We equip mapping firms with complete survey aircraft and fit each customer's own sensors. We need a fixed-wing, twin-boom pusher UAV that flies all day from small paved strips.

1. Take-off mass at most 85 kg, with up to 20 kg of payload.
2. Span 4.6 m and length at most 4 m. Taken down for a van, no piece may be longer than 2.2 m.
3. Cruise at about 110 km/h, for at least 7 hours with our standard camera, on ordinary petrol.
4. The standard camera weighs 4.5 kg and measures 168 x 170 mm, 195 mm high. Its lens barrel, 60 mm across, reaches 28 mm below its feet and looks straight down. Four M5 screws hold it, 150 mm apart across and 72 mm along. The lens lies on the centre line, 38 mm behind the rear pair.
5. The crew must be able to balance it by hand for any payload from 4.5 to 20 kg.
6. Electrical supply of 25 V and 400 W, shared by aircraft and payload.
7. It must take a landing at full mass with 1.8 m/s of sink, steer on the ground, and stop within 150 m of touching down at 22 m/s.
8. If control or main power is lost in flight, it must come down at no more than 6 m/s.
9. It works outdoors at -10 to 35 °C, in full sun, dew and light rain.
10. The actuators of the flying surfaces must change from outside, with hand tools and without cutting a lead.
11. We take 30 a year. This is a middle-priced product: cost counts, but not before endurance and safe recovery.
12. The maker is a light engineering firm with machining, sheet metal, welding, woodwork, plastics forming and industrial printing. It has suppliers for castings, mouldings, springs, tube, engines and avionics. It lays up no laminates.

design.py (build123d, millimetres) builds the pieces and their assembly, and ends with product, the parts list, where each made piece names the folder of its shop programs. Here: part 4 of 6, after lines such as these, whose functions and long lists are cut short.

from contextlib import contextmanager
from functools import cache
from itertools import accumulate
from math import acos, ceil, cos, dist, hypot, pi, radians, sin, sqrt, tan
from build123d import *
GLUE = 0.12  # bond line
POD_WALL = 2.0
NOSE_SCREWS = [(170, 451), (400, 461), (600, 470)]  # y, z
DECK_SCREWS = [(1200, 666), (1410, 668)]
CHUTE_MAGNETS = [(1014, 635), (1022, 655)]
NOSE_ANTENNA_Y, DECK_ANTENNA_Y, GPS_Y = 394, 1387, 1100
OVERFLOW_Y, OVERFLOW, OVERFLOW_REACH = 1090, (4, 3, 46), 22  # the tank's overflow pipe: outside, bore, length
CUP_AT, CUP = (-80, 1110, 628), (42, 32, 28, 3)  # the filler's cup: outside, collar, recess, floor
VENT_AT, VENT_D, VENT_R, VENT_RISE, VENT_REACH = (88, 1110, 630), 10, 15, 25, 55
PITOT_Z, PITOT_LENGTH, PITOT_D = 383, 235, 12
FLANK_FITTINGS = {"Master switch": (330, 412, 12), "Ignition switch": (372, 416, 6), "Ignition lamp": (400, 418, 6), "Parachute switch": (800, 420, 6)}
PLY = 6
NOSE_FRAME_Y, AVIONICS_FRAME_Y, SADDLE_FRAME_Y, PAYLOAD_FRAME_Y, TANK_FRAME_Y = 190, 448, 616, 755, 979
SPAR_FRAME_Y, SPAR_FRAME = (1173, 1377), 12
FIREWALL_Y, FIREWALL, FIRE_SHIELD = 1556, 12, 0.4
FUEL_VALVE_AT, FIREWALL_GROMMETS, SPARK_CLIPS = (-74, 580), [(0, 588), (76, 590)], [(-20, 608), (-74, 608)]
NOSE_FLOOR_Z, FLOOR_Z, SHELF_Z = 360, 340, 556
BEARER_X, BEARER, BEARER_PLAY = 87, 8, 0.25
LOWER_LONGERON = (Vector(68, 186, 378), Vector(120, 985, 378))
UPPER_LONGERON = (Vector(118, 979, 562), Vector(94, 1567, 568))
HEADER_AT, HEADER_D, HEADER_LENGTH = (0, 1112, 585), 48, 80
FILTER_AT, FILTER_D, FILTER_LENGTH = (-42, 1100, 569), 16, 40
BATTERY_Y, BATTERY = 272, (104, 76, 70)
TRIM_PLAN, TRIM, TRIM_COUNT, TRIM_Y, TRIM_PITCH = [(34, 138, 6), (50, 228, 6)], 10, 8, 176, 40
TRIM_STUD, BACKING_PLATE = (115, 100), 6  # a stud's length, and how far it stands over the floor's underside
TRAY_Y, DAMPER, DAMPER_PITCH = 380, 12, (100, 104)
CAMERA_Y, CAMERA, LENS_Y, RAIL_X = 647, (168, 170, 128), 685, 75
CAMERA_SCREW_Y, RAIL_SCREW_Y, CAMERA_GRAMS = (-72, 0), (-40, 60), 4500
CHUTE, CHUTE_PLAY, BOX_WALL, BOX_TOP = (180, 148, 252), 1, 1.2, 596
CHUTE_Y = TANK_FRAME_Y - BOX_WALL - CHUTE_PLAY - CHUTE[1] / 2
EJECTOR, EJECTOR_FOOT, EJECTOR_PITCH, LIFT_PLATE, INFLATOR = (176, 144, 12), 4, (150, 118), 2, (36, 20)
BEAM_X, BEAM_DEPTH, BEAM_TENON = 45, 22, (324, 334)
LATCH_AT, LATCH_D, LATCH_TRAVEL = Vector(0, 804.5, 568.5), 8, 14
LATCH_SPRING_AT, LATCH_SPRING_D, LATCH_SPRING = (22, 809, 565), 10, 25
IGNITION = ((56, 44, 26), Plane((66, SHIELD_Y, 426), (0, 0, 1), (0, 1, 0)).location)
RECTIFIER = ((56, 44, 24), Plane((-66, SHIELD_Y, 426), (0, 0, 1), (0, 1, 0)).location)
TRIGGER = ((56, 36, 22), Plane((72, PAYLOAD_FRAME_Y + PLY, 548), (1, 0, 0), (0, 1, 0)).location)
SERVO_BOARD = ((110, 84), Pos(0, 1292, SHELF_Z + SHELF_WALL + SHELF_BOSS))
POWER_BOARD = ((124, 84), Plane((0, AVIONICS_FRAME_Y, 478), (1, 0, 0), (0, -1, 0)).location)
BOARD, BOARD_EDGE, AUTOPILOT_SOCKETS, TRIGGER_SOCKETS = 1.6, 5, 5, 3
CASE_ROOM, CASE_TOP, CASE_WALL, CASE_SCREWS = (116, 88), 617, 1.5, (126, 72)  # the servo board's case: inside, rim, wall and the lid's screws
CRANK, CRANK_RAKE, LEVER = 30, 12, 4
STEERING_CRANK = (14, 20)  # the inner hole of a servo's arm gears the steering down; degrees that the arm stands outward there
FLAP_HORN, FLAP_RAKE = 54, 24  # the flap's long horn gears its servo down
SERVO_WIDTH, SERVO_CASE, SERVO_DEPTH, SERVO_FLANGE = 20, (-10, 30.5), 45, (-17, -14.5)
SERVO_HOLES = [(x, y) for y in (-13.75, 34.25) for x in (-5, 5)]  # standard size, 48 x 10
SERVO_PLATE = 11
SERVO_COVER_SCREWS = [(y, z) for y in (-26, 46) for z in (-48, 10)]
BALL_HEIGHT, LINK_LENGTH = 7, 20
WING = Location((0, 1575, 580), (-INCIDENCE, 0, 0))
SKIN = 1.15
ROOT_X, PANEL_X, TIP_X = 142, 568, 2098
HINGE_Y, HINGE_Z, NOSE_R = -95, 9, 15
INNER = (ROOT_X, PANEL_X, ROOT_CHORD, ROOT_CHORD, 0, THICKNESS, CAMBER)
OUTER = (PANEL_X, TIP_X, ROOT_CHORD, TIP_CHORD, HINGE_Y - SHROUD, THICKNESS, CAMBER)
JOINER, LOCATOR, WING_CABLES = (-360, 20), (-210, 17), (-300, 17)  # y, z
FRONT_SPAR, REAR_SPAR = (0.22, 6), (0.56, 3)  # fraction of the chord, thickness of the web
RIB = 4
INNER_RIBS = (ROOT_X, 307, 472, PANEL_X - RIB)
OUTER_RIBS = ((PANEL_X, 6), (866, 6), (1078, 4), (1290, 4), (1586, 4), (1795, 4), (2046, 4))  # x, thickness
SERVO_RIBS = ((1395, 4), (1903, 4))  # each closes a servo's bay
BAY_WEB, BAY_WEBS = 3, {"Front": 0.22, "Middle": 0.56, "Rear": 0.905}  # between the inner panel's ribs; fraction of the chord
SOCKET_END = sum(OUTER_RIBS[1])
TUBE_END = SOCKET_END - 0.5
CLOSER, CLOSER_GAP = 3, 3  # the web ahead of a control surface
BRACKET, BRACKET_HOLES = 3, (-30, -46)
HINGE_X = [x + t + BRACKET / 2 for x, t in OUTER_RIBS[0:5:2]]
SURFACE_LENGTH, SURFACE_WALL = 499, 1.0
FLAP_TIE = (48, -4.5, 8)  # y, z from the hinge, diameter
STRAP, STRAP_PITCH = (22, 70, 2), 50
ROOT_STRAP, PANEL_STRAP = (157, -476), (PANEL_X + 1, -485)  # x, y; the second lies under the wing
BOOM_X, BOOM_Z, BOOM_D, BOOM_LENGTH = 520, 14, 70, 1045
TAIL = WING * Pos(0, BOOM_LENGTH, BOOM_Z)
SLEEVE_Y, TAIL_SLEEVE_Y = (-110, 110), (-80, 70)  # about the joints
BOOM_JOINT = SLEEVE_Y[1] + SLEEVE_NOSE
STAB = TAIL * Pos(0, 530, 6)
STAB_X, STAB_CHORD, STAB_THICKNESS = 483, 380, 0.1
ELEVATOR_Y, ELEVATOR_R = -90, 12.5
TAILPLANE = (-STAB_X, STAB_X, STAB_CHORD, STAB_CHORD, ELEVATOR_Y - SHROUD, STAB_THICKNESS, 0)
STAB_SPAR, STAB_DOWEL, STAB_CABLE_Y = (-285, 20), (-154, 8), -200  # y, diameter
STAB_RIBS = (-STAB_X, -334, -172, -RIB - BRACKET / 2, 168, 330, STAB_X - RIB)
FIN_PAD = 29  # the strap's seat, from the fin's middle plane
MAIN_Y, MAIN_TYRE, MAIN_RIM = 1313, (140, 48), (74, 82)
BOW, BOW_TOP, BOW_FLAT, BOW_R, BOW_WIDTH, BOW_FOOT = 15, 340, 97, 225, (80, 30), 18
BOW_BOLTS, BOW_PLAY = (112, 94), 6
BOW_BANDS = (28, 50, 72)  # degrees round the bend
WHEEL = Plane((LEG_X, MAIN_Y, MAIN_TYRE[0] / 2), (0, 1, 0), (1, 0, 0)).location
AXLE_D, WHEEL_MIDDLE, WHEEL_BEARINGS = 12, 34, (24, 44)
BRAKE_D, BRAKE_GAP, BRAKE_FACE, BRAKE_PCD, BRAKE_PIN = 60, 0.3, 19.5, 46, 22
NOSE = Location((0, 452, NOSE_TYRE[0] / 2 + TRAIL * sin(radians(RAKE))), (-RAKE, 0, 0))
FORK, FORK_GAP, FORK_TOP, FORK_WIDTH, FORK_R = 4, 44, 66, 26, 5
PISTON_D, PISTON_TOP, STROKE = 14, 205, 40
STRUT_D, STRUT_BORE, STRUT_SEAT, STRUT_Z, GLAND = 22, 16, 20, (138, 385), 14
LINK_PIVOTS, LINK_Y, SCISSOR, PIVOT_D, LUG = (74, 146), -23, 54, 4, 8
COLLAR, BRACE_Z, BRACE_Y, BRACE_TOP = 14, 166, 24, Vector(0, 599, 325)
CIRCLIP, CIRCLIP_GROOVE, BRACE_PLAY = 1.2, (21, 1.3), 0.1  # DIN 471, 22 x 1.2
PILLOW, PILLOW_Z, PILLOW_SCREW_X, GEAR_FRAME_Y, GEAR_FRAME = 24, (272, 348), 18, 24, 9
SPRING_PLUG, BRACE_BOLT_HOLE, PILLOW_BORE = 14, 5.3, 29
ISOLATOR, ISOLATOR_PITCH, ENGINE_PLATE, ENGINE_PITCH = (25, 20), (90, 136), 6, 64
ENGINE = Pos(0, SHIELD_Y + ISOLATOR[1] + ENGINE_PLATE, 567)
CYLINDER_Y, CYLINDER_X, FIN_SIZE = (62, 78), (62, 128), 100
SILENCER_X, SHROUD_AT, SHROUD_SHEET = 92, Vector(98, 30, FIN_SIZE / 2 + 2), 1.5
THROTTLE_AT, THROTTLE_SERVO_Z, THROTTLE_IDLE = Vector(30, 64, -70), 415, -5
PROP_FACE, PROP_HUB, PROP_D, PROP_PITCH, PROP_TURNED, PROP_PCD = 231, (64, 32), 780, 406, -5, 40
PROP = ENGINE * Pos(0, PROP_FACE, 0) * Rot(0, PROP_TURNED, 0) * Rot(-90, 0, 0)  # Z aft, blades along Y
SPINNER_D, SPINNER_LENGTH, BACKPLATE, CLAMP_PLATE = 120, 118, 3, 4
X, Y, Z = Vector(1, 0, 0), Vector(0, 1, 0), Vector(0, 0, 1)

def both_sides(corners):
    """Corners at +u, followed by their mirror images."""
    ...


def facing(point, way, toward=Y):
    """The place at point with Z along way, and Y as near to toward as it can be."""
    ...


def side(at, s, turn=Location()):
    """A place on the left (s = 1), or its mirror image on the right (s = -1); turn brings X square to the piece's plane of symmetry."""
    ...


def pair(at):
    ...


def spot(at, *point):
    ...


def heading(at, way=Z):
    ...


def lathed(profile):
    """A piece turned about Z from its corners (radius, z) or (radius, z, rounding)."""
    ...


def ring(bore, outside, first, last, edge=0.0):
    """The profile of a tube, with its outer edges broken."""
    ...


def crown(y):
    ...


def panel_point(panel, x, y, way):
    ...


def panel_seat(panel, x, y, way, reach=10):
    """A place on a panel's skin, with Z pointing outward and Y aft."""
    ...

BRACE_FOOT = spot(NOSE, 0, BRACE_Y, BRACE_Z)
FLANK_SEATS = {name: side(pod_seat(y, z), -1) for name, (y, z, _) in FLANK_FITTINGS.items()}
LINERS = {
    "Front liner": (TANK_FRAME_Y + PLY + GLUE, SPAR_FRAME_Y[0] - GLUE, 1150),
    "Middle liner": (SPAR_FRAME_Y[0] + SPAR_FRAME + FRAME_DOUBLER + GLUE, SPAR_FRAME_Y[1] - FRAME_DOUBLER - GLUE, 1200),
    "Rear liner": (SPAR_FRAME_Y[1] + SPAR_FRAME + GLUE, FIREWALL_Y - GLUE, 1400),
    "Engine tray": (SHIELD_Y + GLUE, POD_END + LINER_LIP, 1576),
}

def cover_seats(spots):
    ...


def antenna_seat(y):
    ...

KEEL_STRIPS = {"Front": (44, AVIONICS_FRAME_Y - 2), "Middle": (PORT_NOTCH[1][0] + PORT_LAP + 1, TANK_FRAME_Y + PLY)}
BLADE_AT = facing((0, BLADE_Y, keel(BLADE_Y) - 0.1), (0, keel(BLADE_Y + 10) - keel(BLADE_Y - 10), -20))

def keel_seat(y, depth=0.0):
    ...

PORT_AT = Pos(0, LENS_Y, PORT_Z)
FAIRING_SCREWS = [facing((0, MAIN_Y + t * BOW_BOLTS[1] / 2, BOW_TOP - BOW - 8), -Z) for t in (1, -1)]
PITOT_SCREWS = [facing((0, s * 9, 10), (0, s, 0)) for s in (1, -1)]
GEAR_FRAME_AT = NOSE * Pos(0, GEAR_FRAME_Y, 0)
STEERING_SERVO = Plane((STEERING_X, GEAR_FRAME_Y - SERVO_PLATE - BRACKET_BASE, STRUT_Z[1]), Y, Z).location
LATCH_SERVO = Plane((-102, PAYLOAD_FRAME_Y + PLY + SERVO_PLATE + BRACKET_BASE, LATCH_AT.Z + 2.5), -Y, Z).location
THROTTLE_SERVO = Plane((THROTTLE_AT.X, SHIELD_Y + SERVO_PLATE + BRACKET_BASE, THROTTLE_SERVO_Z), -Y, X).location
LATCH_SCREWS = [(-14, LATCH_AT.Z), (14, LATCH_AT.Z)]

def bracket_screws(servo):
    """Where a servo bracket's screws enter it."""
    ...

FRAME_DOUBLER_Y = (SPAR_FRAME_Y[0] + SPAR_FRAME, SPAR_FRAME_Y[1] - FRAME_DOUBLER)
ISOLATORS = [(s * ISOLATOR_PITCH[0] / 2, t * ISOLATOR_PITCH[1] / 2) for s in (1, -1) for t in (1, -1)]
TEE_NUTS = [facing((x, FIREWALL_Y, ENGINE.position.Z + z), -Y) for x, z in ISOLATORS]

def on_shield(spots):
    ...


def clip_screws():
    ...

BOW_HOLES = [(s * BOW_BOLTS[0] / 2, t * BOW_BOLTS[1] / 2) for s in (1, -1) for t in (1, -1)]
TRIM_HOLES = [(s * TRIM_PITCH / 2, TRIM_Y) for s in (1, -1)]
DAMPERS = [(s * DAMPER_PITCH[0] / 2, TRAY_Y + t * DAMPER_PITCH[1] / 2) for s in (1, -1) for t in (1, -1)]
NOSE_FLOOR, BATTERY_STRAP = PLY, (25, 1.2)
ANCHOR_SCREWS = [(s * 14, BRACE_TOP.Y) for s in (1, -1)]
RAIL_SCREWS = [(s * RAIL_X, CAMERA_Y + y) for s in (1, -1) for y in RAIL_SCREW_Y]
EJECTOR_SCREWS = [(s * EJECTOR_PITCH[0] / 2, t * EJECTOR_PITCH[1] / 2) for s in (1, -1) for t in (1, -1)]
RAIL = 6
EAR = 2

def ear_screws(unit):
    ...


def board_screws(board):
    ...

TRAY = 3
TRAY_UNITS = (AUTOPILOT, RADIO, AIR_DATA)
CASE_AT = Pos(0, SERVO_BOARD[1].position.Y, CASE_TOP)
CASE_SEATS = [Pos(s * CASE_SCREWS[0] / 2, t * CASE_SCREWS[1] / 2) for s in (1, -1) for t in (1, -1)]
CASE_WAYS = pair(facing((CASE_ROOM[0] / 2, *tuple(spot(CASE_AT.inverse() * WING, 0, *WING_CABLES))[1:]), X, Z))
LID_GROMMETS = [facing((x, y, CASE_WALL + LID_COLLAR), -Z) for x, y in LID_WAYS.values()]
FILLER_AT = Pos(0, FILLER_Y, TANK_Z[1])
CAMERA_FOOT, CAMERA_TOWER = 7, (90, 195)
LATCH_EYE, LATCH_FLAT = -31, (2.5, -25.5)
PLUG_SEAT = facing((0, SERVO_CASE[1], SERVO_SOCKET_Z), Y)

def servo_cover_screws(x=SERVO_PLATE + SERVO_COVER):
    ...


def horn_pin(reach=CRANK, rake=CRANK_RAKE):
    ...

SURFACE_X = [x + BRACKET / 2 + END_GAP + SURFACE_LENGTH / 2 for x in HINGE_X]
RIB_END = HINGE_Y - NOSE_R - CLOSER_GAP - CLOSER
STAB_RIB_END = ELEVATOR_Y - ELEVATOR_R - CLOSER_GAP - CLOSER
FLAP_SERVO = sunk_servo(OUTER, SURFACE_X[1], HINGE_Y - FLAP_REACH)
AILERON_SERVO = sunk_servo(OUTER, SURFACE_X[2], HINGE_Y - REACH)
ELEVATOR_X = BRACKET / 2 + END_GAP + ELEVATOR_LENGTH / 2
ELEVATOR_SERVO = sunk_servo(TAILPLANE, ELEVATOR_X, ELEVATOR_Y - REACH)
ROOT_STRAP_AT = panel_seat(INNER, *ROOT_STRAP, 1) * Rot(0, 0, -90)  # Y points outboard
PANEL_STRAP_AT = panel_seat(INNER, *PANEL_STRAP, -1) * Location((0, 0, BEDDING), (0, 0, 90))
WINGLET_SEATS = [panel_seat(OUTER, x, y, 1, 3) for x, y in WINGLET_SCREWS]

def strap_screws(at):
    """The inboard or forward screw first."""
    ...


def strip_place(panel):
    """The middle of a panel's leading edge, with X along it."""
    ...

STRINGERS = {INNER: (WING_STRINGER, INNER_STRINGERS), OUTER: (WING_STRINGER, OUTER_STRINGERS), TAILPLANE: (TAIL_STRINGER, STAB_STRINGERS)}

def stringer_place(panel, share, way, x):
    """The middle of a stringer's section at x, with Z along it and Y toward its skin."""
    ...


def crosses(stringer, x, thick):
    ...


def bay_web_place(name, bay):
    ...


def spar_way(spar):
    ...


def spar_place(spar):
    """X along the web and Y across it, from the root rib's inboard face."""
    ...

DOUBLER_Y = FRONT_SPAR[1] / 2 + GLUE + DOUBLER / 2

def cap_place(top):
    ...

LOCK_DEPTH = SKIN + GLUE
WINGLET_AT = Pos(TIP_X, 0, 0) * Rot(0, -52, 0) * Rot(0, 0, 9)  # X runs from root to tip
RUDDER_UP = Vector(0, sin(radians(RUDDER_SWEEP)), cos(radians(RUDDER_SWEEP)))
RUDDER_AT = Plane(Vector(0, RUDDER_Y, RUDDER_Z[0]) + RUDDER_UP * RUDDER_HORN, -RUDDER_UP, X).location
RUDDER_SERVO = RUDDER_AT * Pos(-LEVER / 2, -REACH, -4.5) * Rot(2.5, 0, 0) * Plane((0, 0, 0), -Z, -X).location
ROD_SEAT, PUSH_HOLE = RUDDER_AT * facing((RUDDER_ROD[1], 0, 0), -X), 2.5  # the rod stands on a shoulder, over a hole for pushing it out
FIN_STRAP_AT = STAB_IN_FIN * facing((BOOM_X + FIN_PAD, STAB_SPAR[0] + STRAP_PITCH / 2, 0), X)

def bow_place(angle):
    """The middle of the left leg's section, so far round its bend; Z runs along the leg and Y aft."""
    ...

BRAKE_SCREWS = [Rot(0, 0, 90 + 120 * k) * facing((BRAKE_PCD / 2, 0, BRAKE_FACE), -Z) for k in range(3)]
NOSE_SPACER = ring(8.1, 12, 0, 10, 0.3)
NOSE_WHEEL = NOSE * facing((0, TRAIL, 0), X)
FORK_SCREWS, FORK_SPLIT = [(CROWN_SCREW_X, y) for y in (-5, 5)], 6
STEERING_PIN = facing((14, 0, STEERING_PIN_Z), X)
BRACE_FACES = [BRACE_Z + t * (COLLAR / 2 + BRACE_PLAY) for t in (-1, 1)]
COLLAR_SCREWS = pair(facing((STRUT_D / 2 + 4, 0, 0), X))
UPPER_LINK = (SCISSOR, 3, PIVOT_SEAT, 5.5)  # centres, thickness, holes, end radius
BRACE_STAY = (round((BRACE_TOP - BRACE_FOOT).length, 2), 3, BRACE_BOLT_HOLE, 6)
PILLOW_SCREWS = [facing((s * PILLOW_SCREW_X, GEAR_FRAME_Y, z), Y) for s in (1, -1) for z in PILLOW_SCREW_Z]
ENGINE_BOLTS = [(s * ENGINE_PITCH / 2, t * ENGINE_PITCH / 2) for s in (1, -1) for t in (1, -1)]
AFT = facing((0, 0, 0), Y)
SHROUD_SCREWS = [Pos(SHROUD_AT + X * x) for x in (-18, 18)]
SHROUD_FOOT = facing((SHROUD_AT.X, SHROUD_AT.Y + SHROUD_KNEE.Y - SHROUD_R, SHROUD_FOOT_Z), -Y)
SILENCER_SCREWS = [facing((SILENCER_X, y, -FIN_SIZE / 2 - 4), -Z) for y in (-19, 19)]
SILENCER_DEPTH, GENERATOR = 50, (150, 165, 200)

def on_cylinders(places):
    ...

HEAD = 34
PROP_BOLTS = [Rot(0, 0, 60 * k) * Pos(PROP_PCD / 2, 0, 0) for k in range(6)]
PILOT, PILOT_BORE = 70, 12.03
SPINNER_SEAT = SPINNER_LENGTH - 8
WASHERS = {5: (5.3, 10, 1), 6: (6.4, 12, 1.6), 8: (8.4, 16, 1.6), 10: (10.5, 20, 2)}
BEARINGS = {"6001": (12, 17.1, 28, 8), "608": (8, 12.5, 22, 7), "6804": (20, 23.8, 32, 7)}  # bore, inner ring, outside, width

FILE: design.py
def make_dowel(d, length):
    return lathed(ring(0, d, 0, length, 0.1 * d))


def make_inner_ring(name):
    bore, race, _, width = BEARINGS[name]
    return lathed(ring(bore, race, 0, width))


def make_outer_ring(name):
    bore, race, outside, width = BEARINGS[name]
    seal, shoulder, r = race / 2 + 0.05, (outside - race + bore) / 2, outside / 2
    return lathed([(seal, 0.3), (shoulder, 0.3), (shoulder, 0), (r, 0), (r, width), (shoulder, width), (shoulder, width - 0.3), (seal, width - 0.3)])


def make_threaded_rod(d, length):
    return lathed(ring(0, d, -length, 0))


# ---------------------------------------------------------------- fitting: places, joins and the order of work

PLACES, BODIES, ORDER = {}, {"airframe": []}, [[]]
JOINS, JOINTS, LOOPS, STOPS, DRIVES, SPRINGS = [], [], [], [], [], []
HAND = {1: "Left", -1: "Right"}
SERVO_RATED, SERVO_PEAK, SERVO_SPEED = 1.5, 5, 350  # N m held and at stall, and degrees a second


def put(piece, at, body="airframe", **joins):
    """Lists a copy of a piece, and how it is joined to others."""
    PLACES.setdefault(piece, []).append(at)
    copy = f"{piece}-{len(PLACES[piece])}"
    BODIES.setdefault(body, []).append(copy)
    for kind, others in joins.items():
        join(copy, others, kind)
    return copy


def join(copy, others, kind):
    JOINS.extend([copy, other, kind] for other in ([others] if isinstance(others, str) else others))


def step(copies, way=None, travel=0, **more):
    ORDER[-1].append({"put": copies, **({"from": [round(v, 6) for v in way], "travel": travel} if way else {}), **more})


def fit(piece, at, way=None, travel=0, body="airframe", **joins):
    copy = put(piece, at, body, **joins)
    step([copy], way, travel)
    return copy


def fasten(piece, places, travel, body="airframe", **joins):
    """Screws, nuts, washers and inserts come along their own axes."""
    ways = {}
    for at in places:
        ways.setdefault(tuple(round(v, 6) for v in heading(at)), []).append(put(piece, at, body, **joins))
    for way, batch in ways.items():
        step(batch, way, travel)


@contextmanager
def group(name, way=None, travel=0, **more):
    """What is fitted within is built aside, and then goes in as one."""
    ORDER.append([])
    yield
    steps = ORDER.pop()
    ORDER[-1].append({"group": name, "steps": steps})
    step([f"@{name}"], way, travel, **more)


def joint(name, on, at, axis, kind="hinge", moves=None, **more):
    JOINTS.append({"name": name, "type": kind, "on": on, "moves": moves or name, "at": at, "axis": axis, **more})


def raised(places, by):
    return [at * Pos(0, 0, by) for at in places]


def turned_over(at, depth=0.0):
    return at * Pos(0, 0, -depth) * Rot(0, 180, 0)


def copies(piece, shape):
    return [shape.moved(at) for at in PLACES[piece]]


def fit_bearing(name, at, way, inner_body, outer_body, housing):
    rings = [put(f"Bearing {name} inner ring", at, inner_body), put(f"Bearing {name} outer ring", at, outer_body, press=housing)]
    step(rings, way, 12)
    return rings


def fit_servo(name, at, crank, way):
    """Case and arm, screwed to the posts that are there, and the lead's plug."""
    parts = [put("Servo", at), put("Servo arm", facing(at.position, heading(at), crank), f"{name} servo")]
    step(parts, way, 50)
    fasten("Tapping screw 9.5", [at * Pos(x, y, SERVO_FLANGE[1]) for x, y in SERVO_HOLES], 12)
    fasten("Servo plug", [at * PLUG_SEAT], 20)
    joint(f"{name} servo", "airframe", at.position, heading(at))
    return parts


def fit_bracket_servo(name, at, crank):
    with group(f"{name} drive", -heading(at, X), 40):
        fit("Servo bracket", at)
        parts = fit_servo(name, at, crank, -heading(at, X))
    return parts


def fit_pushrod(name, servo, crank, end, length, path=None):
    """A threaded rod with a ball link at each end, from the servo's arm to the point end on a lever."""
    axis, start = heading(servo), servo.position + crank * CRANK
    along = (end - start).normalized()
    with group(f"{name} pushrod", path=path) if path else group(f"{name} pushrod", axis, 6):
        fit(f"Pushrod {length}", facing((start + end + axis * BALL_HEIGHT + along * length) / 2, along), body=f"{name} rod")
        for point, way, body in ((start, along, f"{name} servo"), (end, -along, name)):
            at = facing(point, axis, way)
            step([put("Link eye", at, f"{name} rod"), put("Link ball", at, body)], -way, 15)
    for point, body in ((start, f"{name} servo"), (end, name)):
        fasten("Cap screw M3x12", [facing(point + axis * BALL_HEIGHT, axis)], 13, body)
    joint(f"{name} rod", f"{name} servo", start + axis * (BALL_HEIGHT / 2), axis)
    LOOPS.append({"between": [f"{name} rod", name], "at": end + axis * (BALL_HEIGHT / 2), "axis": axis})


def servo_drive(name, parts, ratio=1.0, speed=SERVO_SPEED):
    DRIVES.append({"joint": name, "by": parts, "rated": round(SERVO_RATED * ratio, 1), "peak": round(SERVO_PEAK * ratio, 1), "speed": speed})


def fit_surface_drive(name, s, servo, surface, length, travel, horn=CRANK, rake=CRANK_RAKE, speed=SERVO_SPEED):
    """Servo on its cover, pushrod and hinge of the left (1) or right (-1) surface whose left place is surface."""
    at, surface = side(servo, s), side(surface, s)
    crank, out = heading(surface, horn_pin(1, rake)), heading(at, X) * s
    with group(f"{name} drive", out, 45):
        fit(f"{HAND[s]} servo cover", at)
        parts = fit_servo(name, at, crank, -out)
    fasten("Tapping screw 9.5", [side(servo * p, s) for p in servo_cover_screws()], 12)
    fit_pushrod(name, at, crank, spot(surface, *horn_pin(horn)) + heading(at) * (LEVER / 2), length)
    joint(name, "airframe", surface.position, heading(surface, X), range=travel)
    servo_drive(name, parts, horn / CRANK, speed)


def fit_servo_frame(panel, frame, servo, s, skin_copy):
    """The frame lies on the highest spot of the skin under it."""
    corners = [spot(servo, SERVO_PLATE, y, z) for y in range(-32, 53, 7) for z in (-54, 16)]
    seat = min(spot(servo.inverse(), *panel_point(panel, p.X, p.Y, -1)).X for p in corners) - SKIN - 0.05
    middle = sum(y for y, _ in SERVO_COVER_SCREWS) / 4
    at = side(frame * servo * Pos(seat, middle, 0), s) * Rot(0, 0, 90 - 90 * s) * Pos(0, -middle, 0)
    fit("Servo frame", at, Z, 20, glue=skin_copy)


def cable_way(x):
    return facing((x, *WING_CABLES), X)


def fit_grommet(x, s, rib):
    """Pushed in from the inboard face at x."""
    fit("Grommet", side(WING * cable_way(x), s), -X * s, 12, press=rib)


# ---- Pod

def fit_frames():
    """The skeleton is built round the tank; gives the copies that the skin is bonded to."""
    front = fit("Front spar frame", Pos(0, SPAR_FRAME_Y[0], 0))
    doublers = [fit("Front frame doubler", Pos(0, FRAME_DOUBLER_Y[0], 0), Y, 10, glue=front)]
    beams = [fit("Gear bearer", at, Y, 20, glue=[front, *doublers]) for at in pair(Pos(BOW_BOLTS[0] / 2, 0, 0))]
    bearers = [fit("Wing bearer", at, Y, 15, glue=front) for at in pair(Pos(BEARER_X, 0, 0))]
    for s, bearer in zip((1, -1), bearers):
        fit_grommet(BEARER_X - BEARER / 2, s, bearer)
    doublers.append(fit("Rear frame doubler", Pos(0, FRAME_DOUBLER_Y[1], 0), Y, 20, glue=beams))
    rear = fit("Rear spar frame", Pos(0, SPAR_FRAME_Y[1], 0), Y, 15, glue=[doublers[1], *beams, *bearers])
    fit("Front tank tape", Pos(0, SPAR_FRAME_Y[0], 0), -Y, 15, glue=front)
    fit("Rear tank tape", Pos(0, SPAR_FRAME_Y[1], 0), Y, 15, glue=rear)
    tank = fit("Tank", Location(), -Y, 400)
    shelf = fit("Shelf", Location(), -Y, 400, glue=[front, rear])
    fit("Tank cap", FILLER_AT, Z, 20, press=tank)
    for piece, at in (("Header tank", HEADER_AT), ("Fuel filter", FILTER_AT)):
        fit(piece, facing(at, Y), Z, 40, snap=shelf)
    fit_board("Servo board", SERVO_BOARD)
    fit_board_case(shelf)
    with group("tank frame", -Y, 20):
        tank_frame = fit("Tank frame", Pos(0, TANK_FRAME_Y, 0), glue=shelf)
        fit("Front tank pad", facing((0, TANK_FRAME_Y + PLY, 454), Y, Z), Y, 5, glue=tank_frame)
    with group("firewall", Y, 50):
        firewall, shield = fit_firewall(shelf)
    fit_longerons("Upper longeron", UPPER_LONGERON, [tank_frame, front, rear, firewall])
    deck = fit("Payload floor", Location((0, 0, FLOOR_Z)), -Y, 10, glue=tank_frame)
    joists = [fit("Floor beam", at, -Y, 10, glue=[deck, tank_frame]) for at in pair(Pos(BEAM_X, 0, 0))]
    fit("Parachute box", Pos(0, CHUTE_Y, FLOOR_Z + PLY), Z, BOX_TOP - FLOOR_Z, glue=[deck, tank_frame])
    with group("payload frame", -Y, 300):
        payload = fit("Payload frame", Pos(0, PAYLOAD_FRAME_Y, 0), glue=[deck, *joists])
        fit_latch()
        fit_unit("Parachute trigger", TRIGGER, "Tapping screw 9.5")
    saddle = fit("Saddle frame", Pos(0, SADDLE_FRAME_Y, 0), -Z, 10, glue=deck)
    fasten("Payload rail", pair(Pos(RAIL_X, CAMERA_Y, FLOOR_Z + PLY)), 10)
    fasten("Button screw M4x10", [facing((x, y, FLOOR_Z), -Z) for x, y in RAIL_SCREWS], 14)
    fit("Brace anchor", facing((0, BRACE_TOP.Y, FLOOR_Z), -Z), -Z, 10)
    fasten("Button screw M5x12", [Pos(x, y, FLOOR_Z + PLY) for x, y in ANCHOR_SCREWS], 14)
    with group("nose gear", -Y, 60):
        gear = fit("Gear frame", GEAR_FRAME_AT, glue=deck)
        fit_nose_leg()
    fit_brace()
    with group("nose bay", -Y, 20):
        nose_frames = fit_nose_bay()
    fit_longerons("Lower longeron", LOWER_LONGERON, [*nose_frames, gear, payload, tank_frame])
    strips = [fit(f"{name} keel strip", Location(), -Z, 20, glue=frames) for name, frames in zip(KEEL_STRIPS, (nose_frames[0], [payload, tank_frame]))]
    liners = [fit(name, Location(), -Z, 100, glue=frames) for name, frames in zip(LINERS, ([tank_frame, front], doublers, [rear, firewall], shield))]
    fit("Overflow pipe", keel_seat(OVERFLOW_Y, -OVERFLOW_REACH), -Z, 40, glue=liners[0])
    ducts = [fit(f"{hand} scoop duct", Location(), X * s, 60, glue=firewall) for s, hand in HAND.items()]
    return [*nose_frames, gear, saddle, payload, tank_frame, front, rear, firewall, *strips, *liners], bearers, ducts


def fit_unit(piece, unit, screw):
    fit(piece, unit[1], heading(unit[1]), 20)
    fasten(screw, raised(ear_screws(unit), EAR), 15)


def fit_board(piece, board):
    fit(piece, board[1], heading(board[1]), 10)
    fasten("Tapping screw 9.5", raised(board_screws(board), BOARD), 12)


def fit_board_case(shelf):
    with group("board case", Z, 100):
        case = fit("Board case", CASE_AT, glue=shelf)
        for at in CASE_WAYS:
            fit("Grommet", CASE_AT * at, -heading(at), 12, press=case)
    with group("case lid", Z, 40):
        lid = fit("Case lid", CASE_AT)
        for at in LID_GROMMETS:
            fit("Grommet", CASE_AT * at, Z, 12, press=lid)
    fasten("Tapping screw 9.5", raised([CASE_AT * at for at in CASE_SEATS], CASE_WALL), 12)


def fit_firewall(shelf):
    """Spark, generator and their boxes stay on the engine's side."""
    firewall = fit("Firewall", Pos(0, FIREWALL_Y, 0), glue=shelf)
    fasten("Tee nut M6", TEE_NUTS, 12, press=firewall)
    shield = fit("Fire shield", Pos(0, FIREWALL_Y + FIREWALL, 0), Y, 5, glue=firewall)
    fit("Tank pad", facing((0, FIREWALL_Y, 466), -Y, Z), -Y, 5, glue=firewall)
    servo_drive("throttle", fit_bracket_servo("throttle", THROTTLE_SERVO, THROTTLE_CRANK))
    fasten("Tapping screw 19", raised(bracket_screws(THROTTLE_SERVO), FIREWALL + FIRE_SHIELD), 20)
    fasten("Isolator", [turned_over(at, FIREWALL + FIRE_SHIELD) for at in TEE_NUTS], 15)
    fit("Fuel valve", FUEL_VALVE_SEAT, -Y, 32)
    fasten("Thin nut M12", on_shield([FUEL_VALVE_AT]), 20)
    for at in on_shield(FIREWALL_GROMMETS):
        fit("Grommet", turned_over(at), Y, 12, press=firewall)
    fasten("Lead clip", on_shield(SPARK_CLIPS), 10)
    fasten("Tapping screw 13", raised(clip_screws(), EAR), 15)
    fit_unit("Ignition unit", IGNITION, "Tapping screw 13")
    fit_unit("Generator regulator", RECTIFIER, "Tapping screw 13")
    return firewall, shield


FUEL_VALVE_SEAT = facing((FUEL_VALVE_AT[0], FIREWALL_Y, FUEL_VALVE_AT[1]), Y, Z)
ON_TRAY = Pos(0, 0, NOSE_FLOOR_Z + NOSE_FLOOR + DAMPER + TRAY)
LATCH_CRANK = Vector(LATCH_TRAVEL / 2, sqrt(CRANK**2 - (LATCH_TRAVEL / 2) ** 2), 0) / CRANK
THROTTLE_CRANK = Vector(0, cos(radians(THROTTLE_IDLE)), sin(radians(THROTTLE_IDLE)))


def fit_longerons(piece, ends, frames):
    for at in pair(facing(ends[0], ends[1] - ends[0])):
        fit(piece, at, -heading(at), round((ends[1] - ends[0]).length) + 5, glue=frames)


def fit_nose_bay():
    floor = fit("Nose floor", Pos(0, 0, NOSE_FLOOR_Z))
    frames = [fit("Nose frame", Pos(0, NOSE_FRAME_Y, 0), -Z, 80, glue=floor), fit("Avionics frame", Pos(0, AVIONICS_FRAME_Y, 0), Y, 10, glue=floor)]
    fit("Backing plate", Pos(0, 0, NOSE_FLOOR_Z), -Z, 10, glue=floor)
    studs = [Pos(x, y, NOSE_FLOOR_Z) for x, y in TRIM_HOLES]
    fasten("Trim stud", raised(studs, TRIM_STUD[1]), 25)
    fasten("Lock nut M6", [turned_over(at, BACKING_PLATE) for at in studs], 12)
    feet = [Pos(x, y, NOSE_FLOOR_Z + NOSE_FLOOR) for x, y in DAMPERS]
    fasten("Damper", feet, 10)
    fasten("Cap screw M3x10", [turned_over(at, NOSE_FLOOR) for at in feet], 12)
    with group("avionics", Z, 40):
        fit("Avionics tray", ON_TRAY * Pos(0, 0, -TRAY))
        for piece, unit in zip(("Autopilot", "Radio", "Air data sensor"), TRAY_UNITS):
            fit(piece, ON_TRAY * unit[1], Z, 10)
            fasten("Cap screw M3x6", raised([ON_TRAY * at for at in ear_screws(unit)], EAR), 8)
    fasten("Cap screw M3x6", raised(feet, DAMPER + TRAY), 8)
    fit_board("Power board", POWER_BOARD)
    battery = fit("Battery", Pos(0, BATTERY_Y, NOSE_FLOOR_Z + NOSE_FLOOR), Z, 70)
    step([put("Battery strap", Pos(0, BATTERY_Y, NOSE_FLOOR_Z + NOSE_FLOOR), tie=battery, glue=floor)], in_place="threaded")
    return frames


def fit_latch():
    name = "parachute latch"
    fit("Latch block", Location(), Y, 10)
    parts = fit_bracket_servo(name, LATCH_SERVO, LATCH_CRANK)
    fasten("Tapping screw 19", raised(bracket_screws(LATCH_SERVO), PLY) + [facing((x, PAYLOAD_FRAME_Y, z), -Y) for x, z in LATCH_SCREWS], 20)
    fit("Latch pin", facing(LATCH_AT, X, Z), -X, 35, name)
    fit("Cover spring", Pos(LATCH_SPRING_AT), Z, 20)
    joint(name, "airframe", LATCH_AT, -X, "slide", range=[0, LATCH_TRAVEL])
    servo_drive(name, parts, 1000 / CRANK, round(radians(SERVO_SPEED) * CRANK))


def fit_nose_leg():
    strut, piston, up, ahead, across = "nose steering", "nose suspension", heading(NOSE), -heading(NOSE, Y), X
    blocks = [turned_over(NOSE * Pos(0, 0, PILLOW_Z[0] + PILLOW)), NOSE * Pos(0, 0, PILLOW_Z[1])]
    for k, at in enumerate(blocks):
        with group(f"strut bearing {k + 1}", ahead, 10):
            block = fit("Pillow block", at)
            fit_bearing("6804", at * Pos(0, 0, PILLOW - BEARINGS["6804"][3]), heading(at), strut, "airframe", block)
        seats = raised([at * p for p in PILLOW_SCREWS], GEAR_FRAME)
        fasten("Washer M5", seats, 5)
        fasten("Cap screw M5x20", raised(seats, WASHERS[5][2]), 22)
    with group("nose strut", -up, 120):
        tube = fit("Strut tube", NOSE, body=strut)
        fit("Circlip 22", NOSE * Pos(0, 0, BRACE_FACES[1]), -up, 45, strut, clamp=tube)
        with group("brace collar", -up, 40):
            at = NOSE * Pos(0, 0, BRACE_Z)
            fit("Brace bush", at, up, 16, press=fit("Brace collar", at))
        fit("Circlip 22", NOSE * Pos(0, 0, BRACE_FACES[0] - CIRCLIP), -up, 25, strut, clamp=tube)
        at = NOSE * Pos(0, 0, LINK_PIVOTS[1]) * Rot(0, 0, 180)
        fit("Link collar", at, -up, 20, strut)
        fasten("Set screw M4x5", [at * p for p in COLLAR_SCREWS], 7, strut)
        with group("piston", -up, 70):
            rod = fit("Piston", NOSE, body=piston)
            gland = fit("Strut gland", NOSE * Pos(0, 0, STRUT_Z[0]), -up, 90, strut)
        stop = fit("Stroke stop", NOSE, -up, 30, piston, press=rod)
        crown_block = fit("Fork crown", NOSE, -up, 15, piston)
        fasten("Cap screw M6x16", [turned_over(NOSE * Pos(0, 0, FORK_TOP))], 22, piston)
        for hand in HAND.values():
            fit(f"{hand} fork leg", NOSE, -up, 10, piston)
        fasten("Button screw M4x16", [turned_over(NOSE * Pos(*centre, FORK_TOP), FORK) for centre in both_sides(FORK_SCREWS)], 22, piston)
        fit_scissor(strut, piston, crown_block)
        fit_nose_wheel(piston)
    spring = fit("Strut spring", NOSE * Pos(0, 0, PISTON_TOP), up, 185, strut)
    fit("Spring plug", NOSE, up, 20, strut)
    arm = fit("Steering arm", NOSE * Pos(0, 0, STRUT_Z[1]) * Rot(0, 0, 180), up, 15, strut)
    fit("Dowel 4x28", turned_over(NOSE * STEERING_PIN), -across, 30, strut, press=arm)
    servo, (reach, turn) = NOSE * STEERING_SERVO, STEERING_CRANK
    crank = heading(NOSE, (sin(radians(turn)), -cos(radians(turn)), 0))
    servo_drive(strut, fit_bracket_servo(strut, servo, crank), 1.95, 120)
    fasten("Tapping screw 19", raised(bracket_screws(servo), GEAR_FRAME), 20)
    fit_pushrod(strut, servo, crank * (reach / CRANK), spot(NOSE, 0, -CRANK, STRUT_Z[1]), 55)
    joint(strut, "airframe", NOSE.position, up, range=[-20, 20])
    joint(piston, strut, NOSE.position, up, "slide", range=[0, STROKE])
    STOPS.extend([{"joint": piston, "at": 0, "between": [rod, gland]}, {"joint": piston, "at": STROKE, "between": [stop, gland]}])
    SPRINGS.append({"copy": spring, "from": [strut, spot(NOSE, 0, 0, STRUT_Z[1] - SPRING_PLUG)], "to": [piston, spot(NOSE, 0, 0, PISTON_TOP)]})


def fit_scissor(strut, piston, crown_block):
    low, high = (spot(NOSE, 0, LINK_Y, z) for z in LINK_PIVOTS)
    knee = (low + high) / 2 - heading(NOSE, Y) * sqrt(SCISSOR**2 - ((high - low).length / 2) ** 2)
    fit("Lower scissor link", facing(low, X, knee - low), (knee - low).normalized(), 20, "lower scissor")
    fit("Dowel 4x16", facing(low - X * 8, X), X, 18, piston, press=crown_block)
    pins = [fit("Dowel 4x14", facing(point - X * 7, X), X, 14, "upper scissor") for point in (high, knee)]
    for s in (1, -1):
        fit("Upper scissor link", facing(high + X * (s * (LUG / 2 + 0.2 + UPPER_LINK[1] / 2)), X, knee - high), X * s, 6, "upper scissor", press=pins)
    joint("upper scissor", strut, high, X)
    joint("lower scissor", "upper scissor", knee, X)
    LOOPS.append({"between": ["lower scissor", piston], "at": low, "axis": X})

def fit_nose_wheel(piston):
    name, width, half = "nose wheel", BEARINGS["608"][3], NOSE_SPACER[-1][1] / 2
    with group(name, -heading(NOSE), 70):
        hub = fit("Nose hub", NOSE_WHEEL, body=name)
        fit("Nose tyre", NOSE_WHEEL, X, 40, name, glue=hub)
        fit_bearing("608", NOSE_WHEEL * Pos(0, 0, half), X, piston, name, hub)
        fit("Nose spacer", NOSE_WHEEL * Pos(0, 0, -half), -X, 25, piston)
        fit_bearing("608", turned_over(NOSE_WHEEL, half), -X, piston, name, hub)
        fasten("Nose spacer", pair(NOSE_WHEEL * Pos(0, 0, half + width)), 10, piston)
    outside = NOSE_WHEEL * Pos(0, 0, FORK_GAP / 2 + FORK)
    fasten("Button screw M8x65", [outside], 68, piston)
    fasten("Lock nut M8", [side(outside, -1)], 15, piston)
    joint(name, piston, NOSE_WHEEL.position, X)


def fit_brace():
    reach = LUG / 2 + BRACE_STAY[1]
    for s in (1, -1):
        fit("Brace stay", facing(BRACE_FOOT + X * (s * (reach - BRACE_STAY[1] / 2)), X, BRACE_TOP - BRACE_FOOT), X * s, 10)
    heads = [facing(point + X * reach, X) for point in (BRACE_FOOT, BRACE_TOP)]
    fasten("Button screw M5x22", heads, 24)
    fasten("Lock nut M5", [side(at, -1) for at in heads], 10)


def fit_pod():
    with group("skeleton"):
        frames, bearers, ducts = fit_frames()
    rims = []
    for piece, screws in (("Nose rim", NOSE_SCREWS), ("Parachute rim", []), ("Deck rim", DECK_SCREWS)):
        with group(piece.lower(), Z, 150):
            rims.append(fit(piece, Location()))
            fasten("Insert M3x6", raised(cover_seats(screws), -POD_WALL - 0.1), 8, press=rims[-1])
            if not screws:
                fasten("Magnet", raised(cover_seats(CHUTE_MAGNETS), -7.2), 6, glue=rims[-1])
    with group("left pod half", X, 170):
        left = fit("Left pod half", Location(), glue=[*frames, *rims, ducts[0]])
        vent_block = fit("Vent block", Location(), -Z, 30, glue=left)
        vent = fit("Fuel vent", Pos(VENT_AT), Z, 35, glue=vent_block)
        fit("Vent tee", Pos(VENT_AT), -Z, 10, glue=vent)
    block = fit("Nose block", Location(), -X, 50, glue=left)
    with group("camera port", -X, 100):
        port = fit("Camera port", Location(), glue=left)
        fit("Port glass", PORT_AT, Z, 10, glue=port)
    with group("right pod half", -X, 170):
        right = fit("Right pod half", Location(), glue=[left, block, port, *frames, *rims, ducts[1]])
        for piece, at in FLANK_SEATS.items():
            fit(piece, at * Pos(0, 0, -POD_WALL - 0.2), -heading(at), 35)
            fasten(f"Thin nut M{FLANK_FITTINGS[piece][2]}", [at], 32)
        fit("Filler cup", Location(), -Z, 30, glue=right)
        fit("Filler valve", Pos(CUP_AT), -Z, 15)
        fasten("Thin nut M12", raised([Pos(CUP_AT)], CUP[3]), 40)
    stubs = []
    for s, half in ((1, left), (-1, right)):
        with group(f"{HAND[s].lower()} root stub", X * s, 60):
            stubs.append(fit(f"{HAND[s]} root stub", WING, glue=half))
            fasten("Insert M6x10", [side(WING * strap_screws(ROOT_STRAP_AT)[0], s)], 12, press=stubs[-1])
            fasten("Connector", [side(WING * cable_way(ROOT_X), s)], 20, glue=stubs[-1])
    for piece, (name, centre) in zip(("Wing joiner", "Locating tube"), WING_TUBES):
        fit(f"Pod {name} socket", WING * facing((-ROOT_X, *centre), X), X, 2 * ROOT_X + 5, glue=bearers + stubs)
        fit(piece, WING * facing((-TUBE_END, *centre), X), X, SOCKET_END + ROOT_X + 5)
    fit("Satellite antenna", GPS_AT, heading(GPS_AT), 20, glue=[left, right])
    fit("Blade antenna", BLADE_AT, heading(BLADE_AT), 20, glue=[left, right])
    fit("Pitot socket", PITOT_AT, -Y, 40, glue=block)
    with group("pitot", -Y, 20):
        fit("Pitot probe", PITOT_AT, -Y, 25, glue=fit("Pitot boom", PITOT_AT))
    fasten("Set screw M3x3", [PITOT_AT * at for at in PITOT_SCREWS], 5)


# Each socket is bonded with both tubes drawn through it, so that the glue in the ribs' holes takes up what they stray
WING_TUBES = (("joiner", JOINER), ("locator", LOCATOR))
BOOM_CONNECTOR = facing((BOOM_X, BOOM_JOINT, BOOM_Z), Y, Z)
PITOT_AT = facing((0, 0, PITOT_Z), -Y)
GPS_AT = facing((0, GPS_Y, crown(GPS_Y) + 0.1), (0, crown(GPS_Y - 10) - crown(GPS_Y + 10), 20))


def fit_main_gear():
    with group("main gear", -Z, 50):
        bow = fit("Main bow", Pos(0, MAIN_Y, 0))
        for s in (1, -1):
            name, at, out = f"{HAND[s].lower()} wheel", side(WHEEL, s), X * s
            inside = turned_over(at, BOW)
            fit("Brake magnet", at, out, 10)
            fasten("Button screw M4x20", [inside * Pos(0, BRAKE_PIN, 0)], 22)
            fit("Main axle", at, out, 53)
            fasten("Washer M10", [inside], 18)
            fasten("Lock nut M10", raised([inside], WASHERS[10][2]), 16)
            with group(name, out, 55):
                hub = fit("Main hub", at, body=name)
                fit("Main tyre", at, out, 50, name, glue=hub)
                fit_bearing("6001", at * Pos(0, 0, WHEEL_BEARINGS[0]), -out, "airframe", name, hub)
                fit("Main spacer", at * Pos(0, 0, WHEEL_BEARINGS[0] + BEARINGS["6001"][3]), out, 25)
                fit_bearing("6001", at * Pos(0, 0, WHEEL_BEARINGS[1]), out, "airframe", name, hub)
                fit("Brake disc", at, -out, 15, name)
                fasten("Flush screw M3x12", [at * p for p in BRAKE_SCREWS], 20, name)
            end = at * Pos(0, 0, WHEEL_BEARINGS[1] + BEARINGS["6001"][3])
            fasten("Washer M8", [end], 15)
            fasten("Lock nut M8", raised([end], WASHERS[8][2]), 14)
            joint(name, "airframe", spot(at, 0, 0, WHEEL_MIDDLE), X)
            step([put(piece, side(Pos(0, MAIN_Y, 0) * bow_place(angle), s), tie=bow) for piece, angle in zip(("Upper leg band", "Middle leg band", "Lower leg band"), BOW_BANDS)], in_place="wound")
    seats = [facing((x, MAIN_Y + y, BOW_TOP - BOW), -Z) for x, y in BOW_HOLES]
    fasten("Button screw M6x30", seats, 40)
    fit("Belly fairing", Location(), -Z, 45)
    fasten("Button screw M4x20", FAIRING_SCREWS, 32)


def fit_engine():
    name, shaft = "propeller", spot(ENGINE, *THROTTLE_AT)
    heads = on_cylinders([facing((CYLINDER_X[1], 0, 0), X)])
    with group("engine", Y, 150):
        crankshaft = put("Crankshaft", PROP, name)
        engine = put("Engine", ENGINE)
        parts = [put("Cylinder head", ENGINE * at) for at in heads] + [put("Plug cap", ENGINE * at * Pos(0, 0, HEAD)) for at in heads]
        step([engine, crankshaft, *parts, put("Generator", ENGINE * AFT), put("Throttle shaft", facing(shaft, X, THROTTLE_CRANK), "throttle")])
        fit("Engine plate", ENGINE, -Y, 10)
        fasten("Cap screw M6x16", [ENGINE * facing((x, -ENGINE_PLATE, z), -Y) for x, z in ENGINE_BOLTS], 18)
        for at in on_cylinders([Pos(SILENCER_X, 0, -FIN_SIZE / 2 - 4)]):
            fit("Silencer", ENGINE * at, -Z, 10)
        fasten("Cap screw M5x60", raised([ENGINE * at for at in on_cylinders(SILENCER_SCREWS)], SILENCER_DEPTH), 62)
        fasten("Cooling shroud", [ENGINE * at for at in on_cylinders([Pos(SHROUD_AT)])], 30)
        fasten("Button screw M4x8", raised([ENGINE * at for at in on_cylinders([*SHROUD_SCREWS, SHROUD_FOOT])], SHROUD_SHEET), 10)
    fasten("Button screw M6x12", [ENGINE * facing((x, 0, z), Y) for x, z in ISOLATORS], 14)
    fit_pushrod("throttle", THROTTLE_SERVO, THROTTLE_CRANK, shaft + THROTTLE_CRANK * CRANK, 90)
    clamp = BACKPLATE + PROP_HUB[1]
    for piece, z in (("Spinner plate", 0), ("Propeller", 0), ("Clamp plate", clamp)):
        fit(piece, PROP * Pos(0, 0, z), Y, PILOT + 5, name)
    fasten("Cap screw M5x50", raised([PROP * at for at in PROP_BOLTS], clamp + CLAMP_PLATE), 52, name)
    fit("Spinner", PROP, Y, PILOT + 5, name)
    fasten("Cap screw M5x50", raised([PROP], SPINNER_SEAT), 60, name)
    joint(name, "airframe", PROP.position, Y)
    joint("throttle", "airframe", shaft, -X, range=[0, 75])
    DRIVES.append({"joint": name, "by": [engine, crankshaft], "rated": 19, "peak": 20, "speed": 7000 * 6})


# ---- Wing

def fit_lock_block(at, rib):
    with group(f"lock block {len(PLACES.get('Lock block', [])) + 1}", heading(at), 20):
        block = fit("Lock block", at * Pos(0, 0, -LOCK_DEPTH), glue=rib)
        fasten("Insert M6x10", raised([at], -LOCK_DEPTH), 12, press=block)
    return block


def fit_strap(at, first, second):
    fit("Joint strap", at, heading(at), 10)
    for piece, seat in zip((first, second), strap_screws(at)):
        fasten(piece, raised([seat], STRAP[2]), int(piece.rpartition("x")[2]) + 2)


def fit_stringers(panel, frame, s, ribs):
    """Each drops into the notches of the ribs, given as copy, x and thickness; gives the copies under the upper (1) and lower (-1) skin."""
    found = {1: [], -1: []}
    for row in STRINGERS[panel][1]:
        share, way, x, length = row
        at = side(frame * stringer_place(panel, share, way, x), s)
        found[way].append(fit(f"Stringer {length}", at, heading(at, Y), 12, glue=[rib for rib, *size in ribs if crosses(row, *size)]))
    return found


def fit_inner_panel(s):
    def on(at):
        return side(WING * at, s)

    hand, out, aft, length = HAND[s], X * s, heading(WING, Y), PANEL_X - ROOT_X
    with group(f"{hand.lower()} inner panel", out, SOCKET_END - ROOT_X + 10):
        with group(f"{hand.lower()} boom saddle"):
            saddle = fit("Boom saddle", on(Pos(BOOM_X, 0, 0)))
            sleeve = fit("Boom sleeve", on(Pos(BOOM_X, 0, BOOM_Z)), aft, 115, glue=saddle)
            fit("Sleeve core", on(Pos(BOOM_X, 0, BOOM_Z)), aft, 150, glue=sleeve)
            end = on(BOOM_CONNECTOR)
            fit("Connector", end, aft, 20, glue=fit("Sleeve bulkhead", end, aft, 10, glue=sleeve))
        sockets = [fit("Inner locator socket", on(facing((ROOT_X, *LOCATOR), X)), out, length + 5, glue=saddle)]
        ribs = [fit("Inner middle rib" if x == INNER_RIBS[1] else "Inner rib", on(Pos(x + RIB / 2, 0, 0)), out * (1 if x > BOOM_X else -1), length, glue=sockets + [saddle] * (abs(x - BOOM_X) < 50)) for x in INNER_RIBS[::-1]]
        fit("Inner joiner socket", on(facing((ROOT_X, *JOINER), X)), out, length + 5, glue=ribs)
        for x, rib in zip(INNER_RIBS[2:0:-1], ribs[1:3]):
            fit_grommet(x, s, rib)
        fasten("Connector", [on(cable_way(PANEL_X))], 20, glue=ribs[0])
        fit("Connector plug", on(cable_way(ROOT_X)), -out, 20, glue=ribs[-1])
        blocks = [fit_lock_block(on(at), rib) for at, rib in ((strap_screws(ROOT_STRAP_AT)[1], ribs[-1]), (strap_screws(PANEL_STRAP_AT)[0], ribs[0]))]
        strip = fit("Inner nose strip", on(strip_place(INNER)), -aft, 20, glue=ribs[1:3])
        bays = [(f"{name} bay web", name, bay) for name in BAY_WEBS for bay in (0, 1)] + [("Short bay web", "Front", 2)]
        webs = [fit(piece, on(bay_web_place(name, bay)), heading(WING), 90, glue=ribs[::-1][bay:bay + 2]) for piece, name, bay in bays]
        stringers = fit_stringers(INNER, WING, s, [(rib, x, RIB) for rib, x in zip(ribs[::-1], INNER_RIBS)])
        upper = fit(f"{hand} inner upper skin", WING, heading(WING), 70, glue=[*ribs, *webs, *stringers[1], saddle, blocks[0], strip])
        fit(f"{hand} inner lower skin", WING, -heading(WING), 50, glue=[*ribs, *webs, *stringers[-1], saddle, blocks[1], strip, upper])
    fit_strap(on(ROOT_STRAP_AT), "Button screw M6x12", "Button screw M6x12")


def fit_outer_panel(s):
    def on(at, turn=Location()):
        return side(WING * at, s, turn)

    hand, out, up, aft, board = HAND[s], X * s, heading(WING), heading(WING, Y), Rot(0, 0, 90)
    flap, aileron = f"{hand.lower()} flap", f"{hand.lower()} aileron"
    hinges = [Pos(x, HINGE_Y, HINGE_Z) for x in SURFACE_X]
    with group(f"{hand.lower()} outer panel", out, SOCKET_END - PANEL_X + 10):
        webs = [fit("Front spar web", on(spar_place(FRONT_SPAR), board)), fit("Rear spar web", on(spar_place(REAR_SPAR), board), up, 10)]
        sizes, names = zip(*sorted(zip(OUTER_RIBS + SERVO_RIBS, [*(f"Wing rib {k + 1}" for k in range(len(OUTER_RIBS))), "Flap servo rib", "Aileron servo rib"])))
        places = [on(Pos(x + thick / 2, 0, 0)) for x, thick in sizes]
        ribs = [fit(name, at, up, 90, glue=webs) for name, at in zip(names[1:], places[1:])]
        inboard = -heading(on(facing((0, 0, 0), spar_way(FRONT_SPAR))))
        doubler = fit("Spar doubler", on(spar_place(FRONT_SPAR) * Pos(0, DOUBLER_Y, 0), board), inboard, 15, glue=[webs[0], ribs[0]])
        ribs.insert(0, fit(names[0], places[0], -out, 15, glue=[*webs, doubler]))
        caps = [fit("Spar cap", on(cap_place(top)), up * (2 * top - 1), 15, glue=[webs[0], doubler, *ribs]) for top in (1, 0)]
        strip = fit(f"{hand} outer nose strip", on(strip_place(OUTER)), -aft, 20, glue=ribs[:-1])
        for name, centre in WING_TUBES:
            fit(f"Outer {name} socket", on(facing((PANEL_X, *centre), X)), -out, SOCKET_END - PANEL_X + 5, glue=ribs[:2])
            fit(f"{name.title()} stop", on(facing((SOCKET_END, *centre), X)), out, 10, glue=ribs[1])
        fit_grommet(OUTER_RIBS[1][0], s, ribs[1])
        fit("Connector plug", on(cable_way(PANEL_X)), -out, 20, glue=ribs[0])
        for x, (face, thick) in zip(HINGE_X, OUTER_RIBS[0:5:2]):
            fit("Hinge bracket", on(Pos(x, HINGE_Y, HINGE_Z)), out, 10)
            fasten(f"Cap screw M3x{thick + 4}", [on(facing((face, HINGE_Y + y, HINGE_Z), -X)) for y in BRACKET_HOLES], 12)
        closer = fit("Wing closing web", on(Pos(0, RIB_END + CLOSER / 2, 0), board), aft, 35, glue=ribs)
        block = fit_lock_block(on(panel_seat(OUTER, PANEL_STRAP[0] + STRAP_PITCH / 2, PANEL_STRAP[1], -1) * Rot(0, 0, -90)), ribs[0])
        with group(flap, aft, 40):
            outer = fit("Aileron and outer flap", on(hinges[1]), body=flap)
            fit("Flap horn", on(hinges[1]), -up, 25, flap, glue=outer)
            tie = fit("Flap tie", on(hinges[0] * facing((-SURFACE_LENGTH / 2, *FLAP_TIE[:2]), X)), -out, SURFACE_LENGTH + 5, flap, glue=outer)
            fit("Inner flap", on(hinges[0]), -out, SURFACE_LENGTH + 5, flap, glue=tie)
        with group(aileron, aft, 40):
            fit("Control horn", on(hinges[2]), -up, 25, aileron, glue=fit("Aileron and outer flap", on(hinges[2]), body=aileron))
        with group(f"{hand.lower()} winglet", out, 60):
            winglet = fit(f"{hand} winglet", on(WINGLET_AT), glue=ribs[-1])
            fasten("Insert M4x8", raised([on(at) for at in WINGLET_SEATS], -SKIN - GLUE), 10, press=winglet)
        stringers = fit_stringers(OUTER, WING, s, [(rib, *size) for rib, size in zip(ribs, sizes)])
        upper = fit(f"{hand} outer upper skin", WING, up, 70, glue=[*ribs, *stringers[1], webs[1], closer, caps[0], winglet, strip])
        with group(f"{hand.lower()} lower skin", -up, 50):
            lower = fit(f"{hand} outer lower skin", WING, glue=[*ribs, *stringers[-1], webs[1], closer, caps[1], block, winglet, strip, upper])
            for servo in (FLAP_SERVO, AILERON_SERVO):
                fit_servo_frame(OUTER, WING, servo, s, lower)
        fasten("Button screw M4x8", [on(at) for at in WINGLET_SEATS], 10)
        fit("Wing hinge rod", on(facing((WING_ROD[0], HINGE_Y, HINGE_Z), X)), -out, WING_ROD[1] - WING_ROD[0] + 5)
        fit_surface_drive(flap, s, WING * FLAP_SERVO, WING * hinges[1], 150, [-35, 0], FLAP_HORN, FLAP_RAKE, 160)
        fit_surface_drive(aileron, s, WING * AILERON_SERVO, WING * hinges[2], 90, [-15, 20])
    fit_strap(on(PANEL_STRAP_AT), "Button screw M6x12", "Button screw M6x12")


WING_ROD = (PANEL_X + 0.5, TIP_X + 13.5)  # shut in between inner panel and winglet; it draws out when the panel is off


# ---- Tail

STAB_SPAR_END, STAB_ROD_END = BOOM_X + FIN_PAD - 4, STAB_X + 25.5
STAB_CONNECTOR = STAB * facing((STAB_X, STAB_CABLE_Y, 0), -X)


def fit_stabilizer():
    up, aft = heading(STAB), heading(STAB, Y)
    spar = fit("Stabilizer spar", STAB * facing((2 - STAB_SPAR_END, STAB_SPAR[0], 0), X))
    ribs = [fit("Stabilizer rib", STAB * Pos(x + RIB / 2, 0, 0), X, STAB_SPAR_END - x + 5, glue=spar) for x in STAB_RIBS]
    fit("Stabilizer dowel", STAB * facing((-STAB_ROD_END, STAB_DOWEL[0], 0), X), X, 2 * STAB_ROD_END, glue=ribs)
    fasten("Spar plug", pair(STAB * facing((STAB_SPAR_END, STAB_SPAR[0], 0), X)), 25, glue=spar)
    fit("Hinge bracket", STAB * Pos(0, ELEVATOR_Y, 0), X, 10)
    fasten("Cap screw M3x8", [STAB * facing((STAB_RIBS[3], ELEVATOR_Y + y, 0), -X) for y in BRACKET_HOLES], 12)
    closer = fit("Stabilizer closing web", STAB * Pos(0, STAB_RIB_END + CLOSER / 2, 0), aft, 35, glue=ribs)
    strip = fit("Stabilizer nose strip", STAB * strip_place(TAILPLANE), -aft, 20, glue=ribs[1:-1])
    for s, rib in ((1, ribs[-1]), (-1, ribs[0])):
        fit("Connector plug", side(STAB_CONNECTOR, s), X * s, 20, glue=rib)
    stringers = fit_stringers(TAILPLANE, STAB, 1, [(rib, x, RIB) for rib, x in zip(ribs, STAB_RIBS)])
    upper = fit("Stabilizer upper skin", STAB, up, 40, glue=[*ribs, *stringers[1], closer, strip])
    with group("stabilizer lower skin", -up, 40):
        lower = fit("Stabilizer lower skin", STAB, glue=[*ribs, *stringers[-1], closer, strip, upper])
        for s in (1, -1):
            fit_servo_frame(TAILPLANE, STAB, ELEVATOR_SERVO, s, lower)
    hinge = STAB * Pos(ELEVATOR_X, ELEVATOR_Y, 0)
    for s in (1, -1):
        name, at = f"{HAND[s].lower()} elevator", side(hinge, s)
        with group(name, aft, 40):
            fit("Control horn", at, -up, 25, name, glue=fit("Elevator", at, body=name))
    fit("Elevator hinge rod", STAB * facing((-STAB_ROD_END, ELEVATOR_Y, 0), X), X, 2 * STAB_ROD_END)
    for s in (1, -1):
        fit_surface_drive(f"{HAND[s].lower()} elevator", s, STAB * ELEVATOR_SERVO, hinge, 90, [-25, 25])


def fit_fin(s):
    def on(at):
        return side(fin_frame * at, s)

    fin_frame, hand, aft = TAIL * Pos(BOOM_X, 0, 0), HAND[s], heading(TAIL, Y)
    name, hinge = f"{hand.lower()} rudder", on(RUDDER_AT)
    with group(f"{hand.lower()} fin and boom", X * s, 70):
        fin = fit(f"{hand} fin", on(Location()))
        fasten("Insert M6x10", [on(strap_screws(FIN_STRAP_AT)[1])], 12, press=fin)
        fasten("Connector", [side(STAB_CONNECTOR, s)], 20, glue=fin)
        with group(name, heading(TAIL, RUDDER_UP), 20):
            fit("Control horn", hinge, -X * s, 25, name, glue=fit(f"{hand} rudder", hinge, body=name))
        tip = fit("Fin tip", on(Location()), heading(TAIL), 20, glue=fin)
        # Only a dab of silicone keeps the rod, so that a wire from below pushes it out to change the rudder
        fit("Rudder hinge rod", on(ROD_SEAT), heading(TAIL, RUDDER_UP), 560, glue=tip)
        fit_surface_drive(name, s, fin_frame * RUDDER_SERVO, fin_frame * RUDDER_AT, 90, [-25, 25])
        sleeve = fit("Tail sleeve", on(facing((0, TAIL_SLEEVE_Y[0], 0), Y)), -aft, 75, glue=fin)
        boom, end = fit("Boom", side(WING * Pos(BOOM_X, 0, BOOM_Z), s), -aft, 85, glue=sleeve), side(WING * BOOM_CONNECTOR, s)
        with group(f"{hand.lower()} boom plug", -aft, BOOM_JOINT + 25):
            fit("Connector plug", end, -aft, 20, glue=fit("Boom bulkhead", end, glue=boom))
    fit_strap(on(FIN_STRAP_AT), "Button screw M6x20", "Button screw M6x12")


def fit_tail():
    with group("tail", heading(WING, Y), BOOM_JOINT + 10):
        fit_stabilizer()
        for s in (1, -1):
            fit_fin(s)
    for at in pair(WING * Pos(BOOM_X, 0, BOOM_Z + BOOM_D / 2)):
        fit_strap(at, "Cap screw M6x85", "Cap screw M6x85")
        under = [turned_over(seat, BOOM_D) for seat in strap_screws(at)]
        fasten("Washer M6", under, 20)
        fasten("Lock nut M6", raised(under, WASHERS[6][2]), 20)


# ---- Load and covers

CAMERA_AT = Pos(0, CAMERA_Y, FLOOR_Z + PLY + RAIL)
EJECTOR_AT = Pos(0, CHUTE_Y, FLOOR_Z + PLY + BOX_WALL)
CHUTE_AT = EJECTOR_AT * Pos(0, 0, EJECTOR[2] + LIFT_PLATE)


def fit_covers():
    ejector = fit("Parachute ejector", EJECTOR_AT, Z, 350)
    fasten("Tapping screw 13", [EJECTOR_AT * Pos(x, y, EJECTOR_FOOT) for x, y in EJECTOR_SCREWS], 15)
    fit("Parachute", CHUTE_AT, Z, 320, rests=ejector)
    with group("parachute cover", Z, 90, aside={"Latch pin-1": [-LATCH_TRAVEL, 0, 0]}):
        cover = fit("Parachute cover", Location())
        for k, at in enumerate(raised(cover_seats(CHUTE_MAGNETS), -4.2)):
            fit("Magnet", at, -heading(at), 6, glue=cover, magnet=f"Magnet-{k + 1}")
    fit_pushrod("parachute latch", LATCH_SERVO, LATCH_CRANK, LATCH_AT + Vector(LATCH_EYE, 0, LATCH_FLAT[0]), 45, [[0, 0, 3], [0, 14, 0], [0, 0, -110], [0, -217, 0], [0, 0, 220]])
    step([put("Survey camera", CAMERA_AT)], path=[[0, 0, 104], [0, -100, 0], [0, 0, 200]])
    fasten("Cap screw M5x12", [CAMERA_AT * Pos(s * RAIL_X, y, CAMERA_FOOT) for s in (1, -1) for y in CAMERA_SCREW_Y], 14)
    floor = NOSE_FLOOR_Z + NOSE_FLOOR
    for k in range(TRIM_COUNT):
        fit("Trim weight", Pos(0, 0, floor + k * TRIM), Z, 150)
    seats = [Pos(x, y, floor + TRIM_COUNT * TRIM) for x, y in TRIM_HOLES]
    fasten("Washer M6", seats, 18)
    fasten("Wing nut M6", raised(seats, WASHERS[6][2]), 18)
    for piece, screws, y in (("Nose cover", NOSE_SCREWS, NOSE_ANTENNA_Y), ("Rear deck", DECK_SCREWS, DECK_ANTENNA_Y)):
        with group(piece.lower(), Z, 170):
            fit(piece, Location())
            fit("Stub antenna", antenna_seat(y), Z, 20)
            fasten("Thin nut M8", [turned_over(antenna_seat(y), 10)], 10)
        fasten("Flush screw M3x8", cover_seats(screws), 10)
    fit("Tear strip", Location(), Z, 10, glue=["Right pod half-1", "Rear deck-1"])


def fit_aircraft():
    fit_pod()
    fit_main_gear()
    fit_engine()
    for s in (1, -1):
        fit_inner_panel(s)
        fit_outer_panel(s)
    fit_tail()
    fit_covers()



BLACK, RED_LEAD, FUEL_HOSE, AIR_HOSE, FIRE_SLEEVE, WEBBING = "black rubber", "red rubber", "yellow rubber", "blue rubber", "orange rubber", "yellow fabric"
LANES = {"flap": (-4, 2), "aileron": (0, 5), "elevator": (4, 2), "rudder": (2, -3), "brake": (-4, -3)}  # y, z within the wing's cable holes
LID_LANES = {  # the grommet in the case's lid, and x, y within it
    "signals": ("signals", 0, -3), "fuel level": ("signals", -3.5, 3.5), "nose steering": ("signals", 3.5, 3.5),
    "supply": ("supply", 0, -3), "throttle": ("supply", -4.6, 2.6), "tacho": ("supply", 0, 5), "head temperature": ("supply", 4.6, 2.6),
}
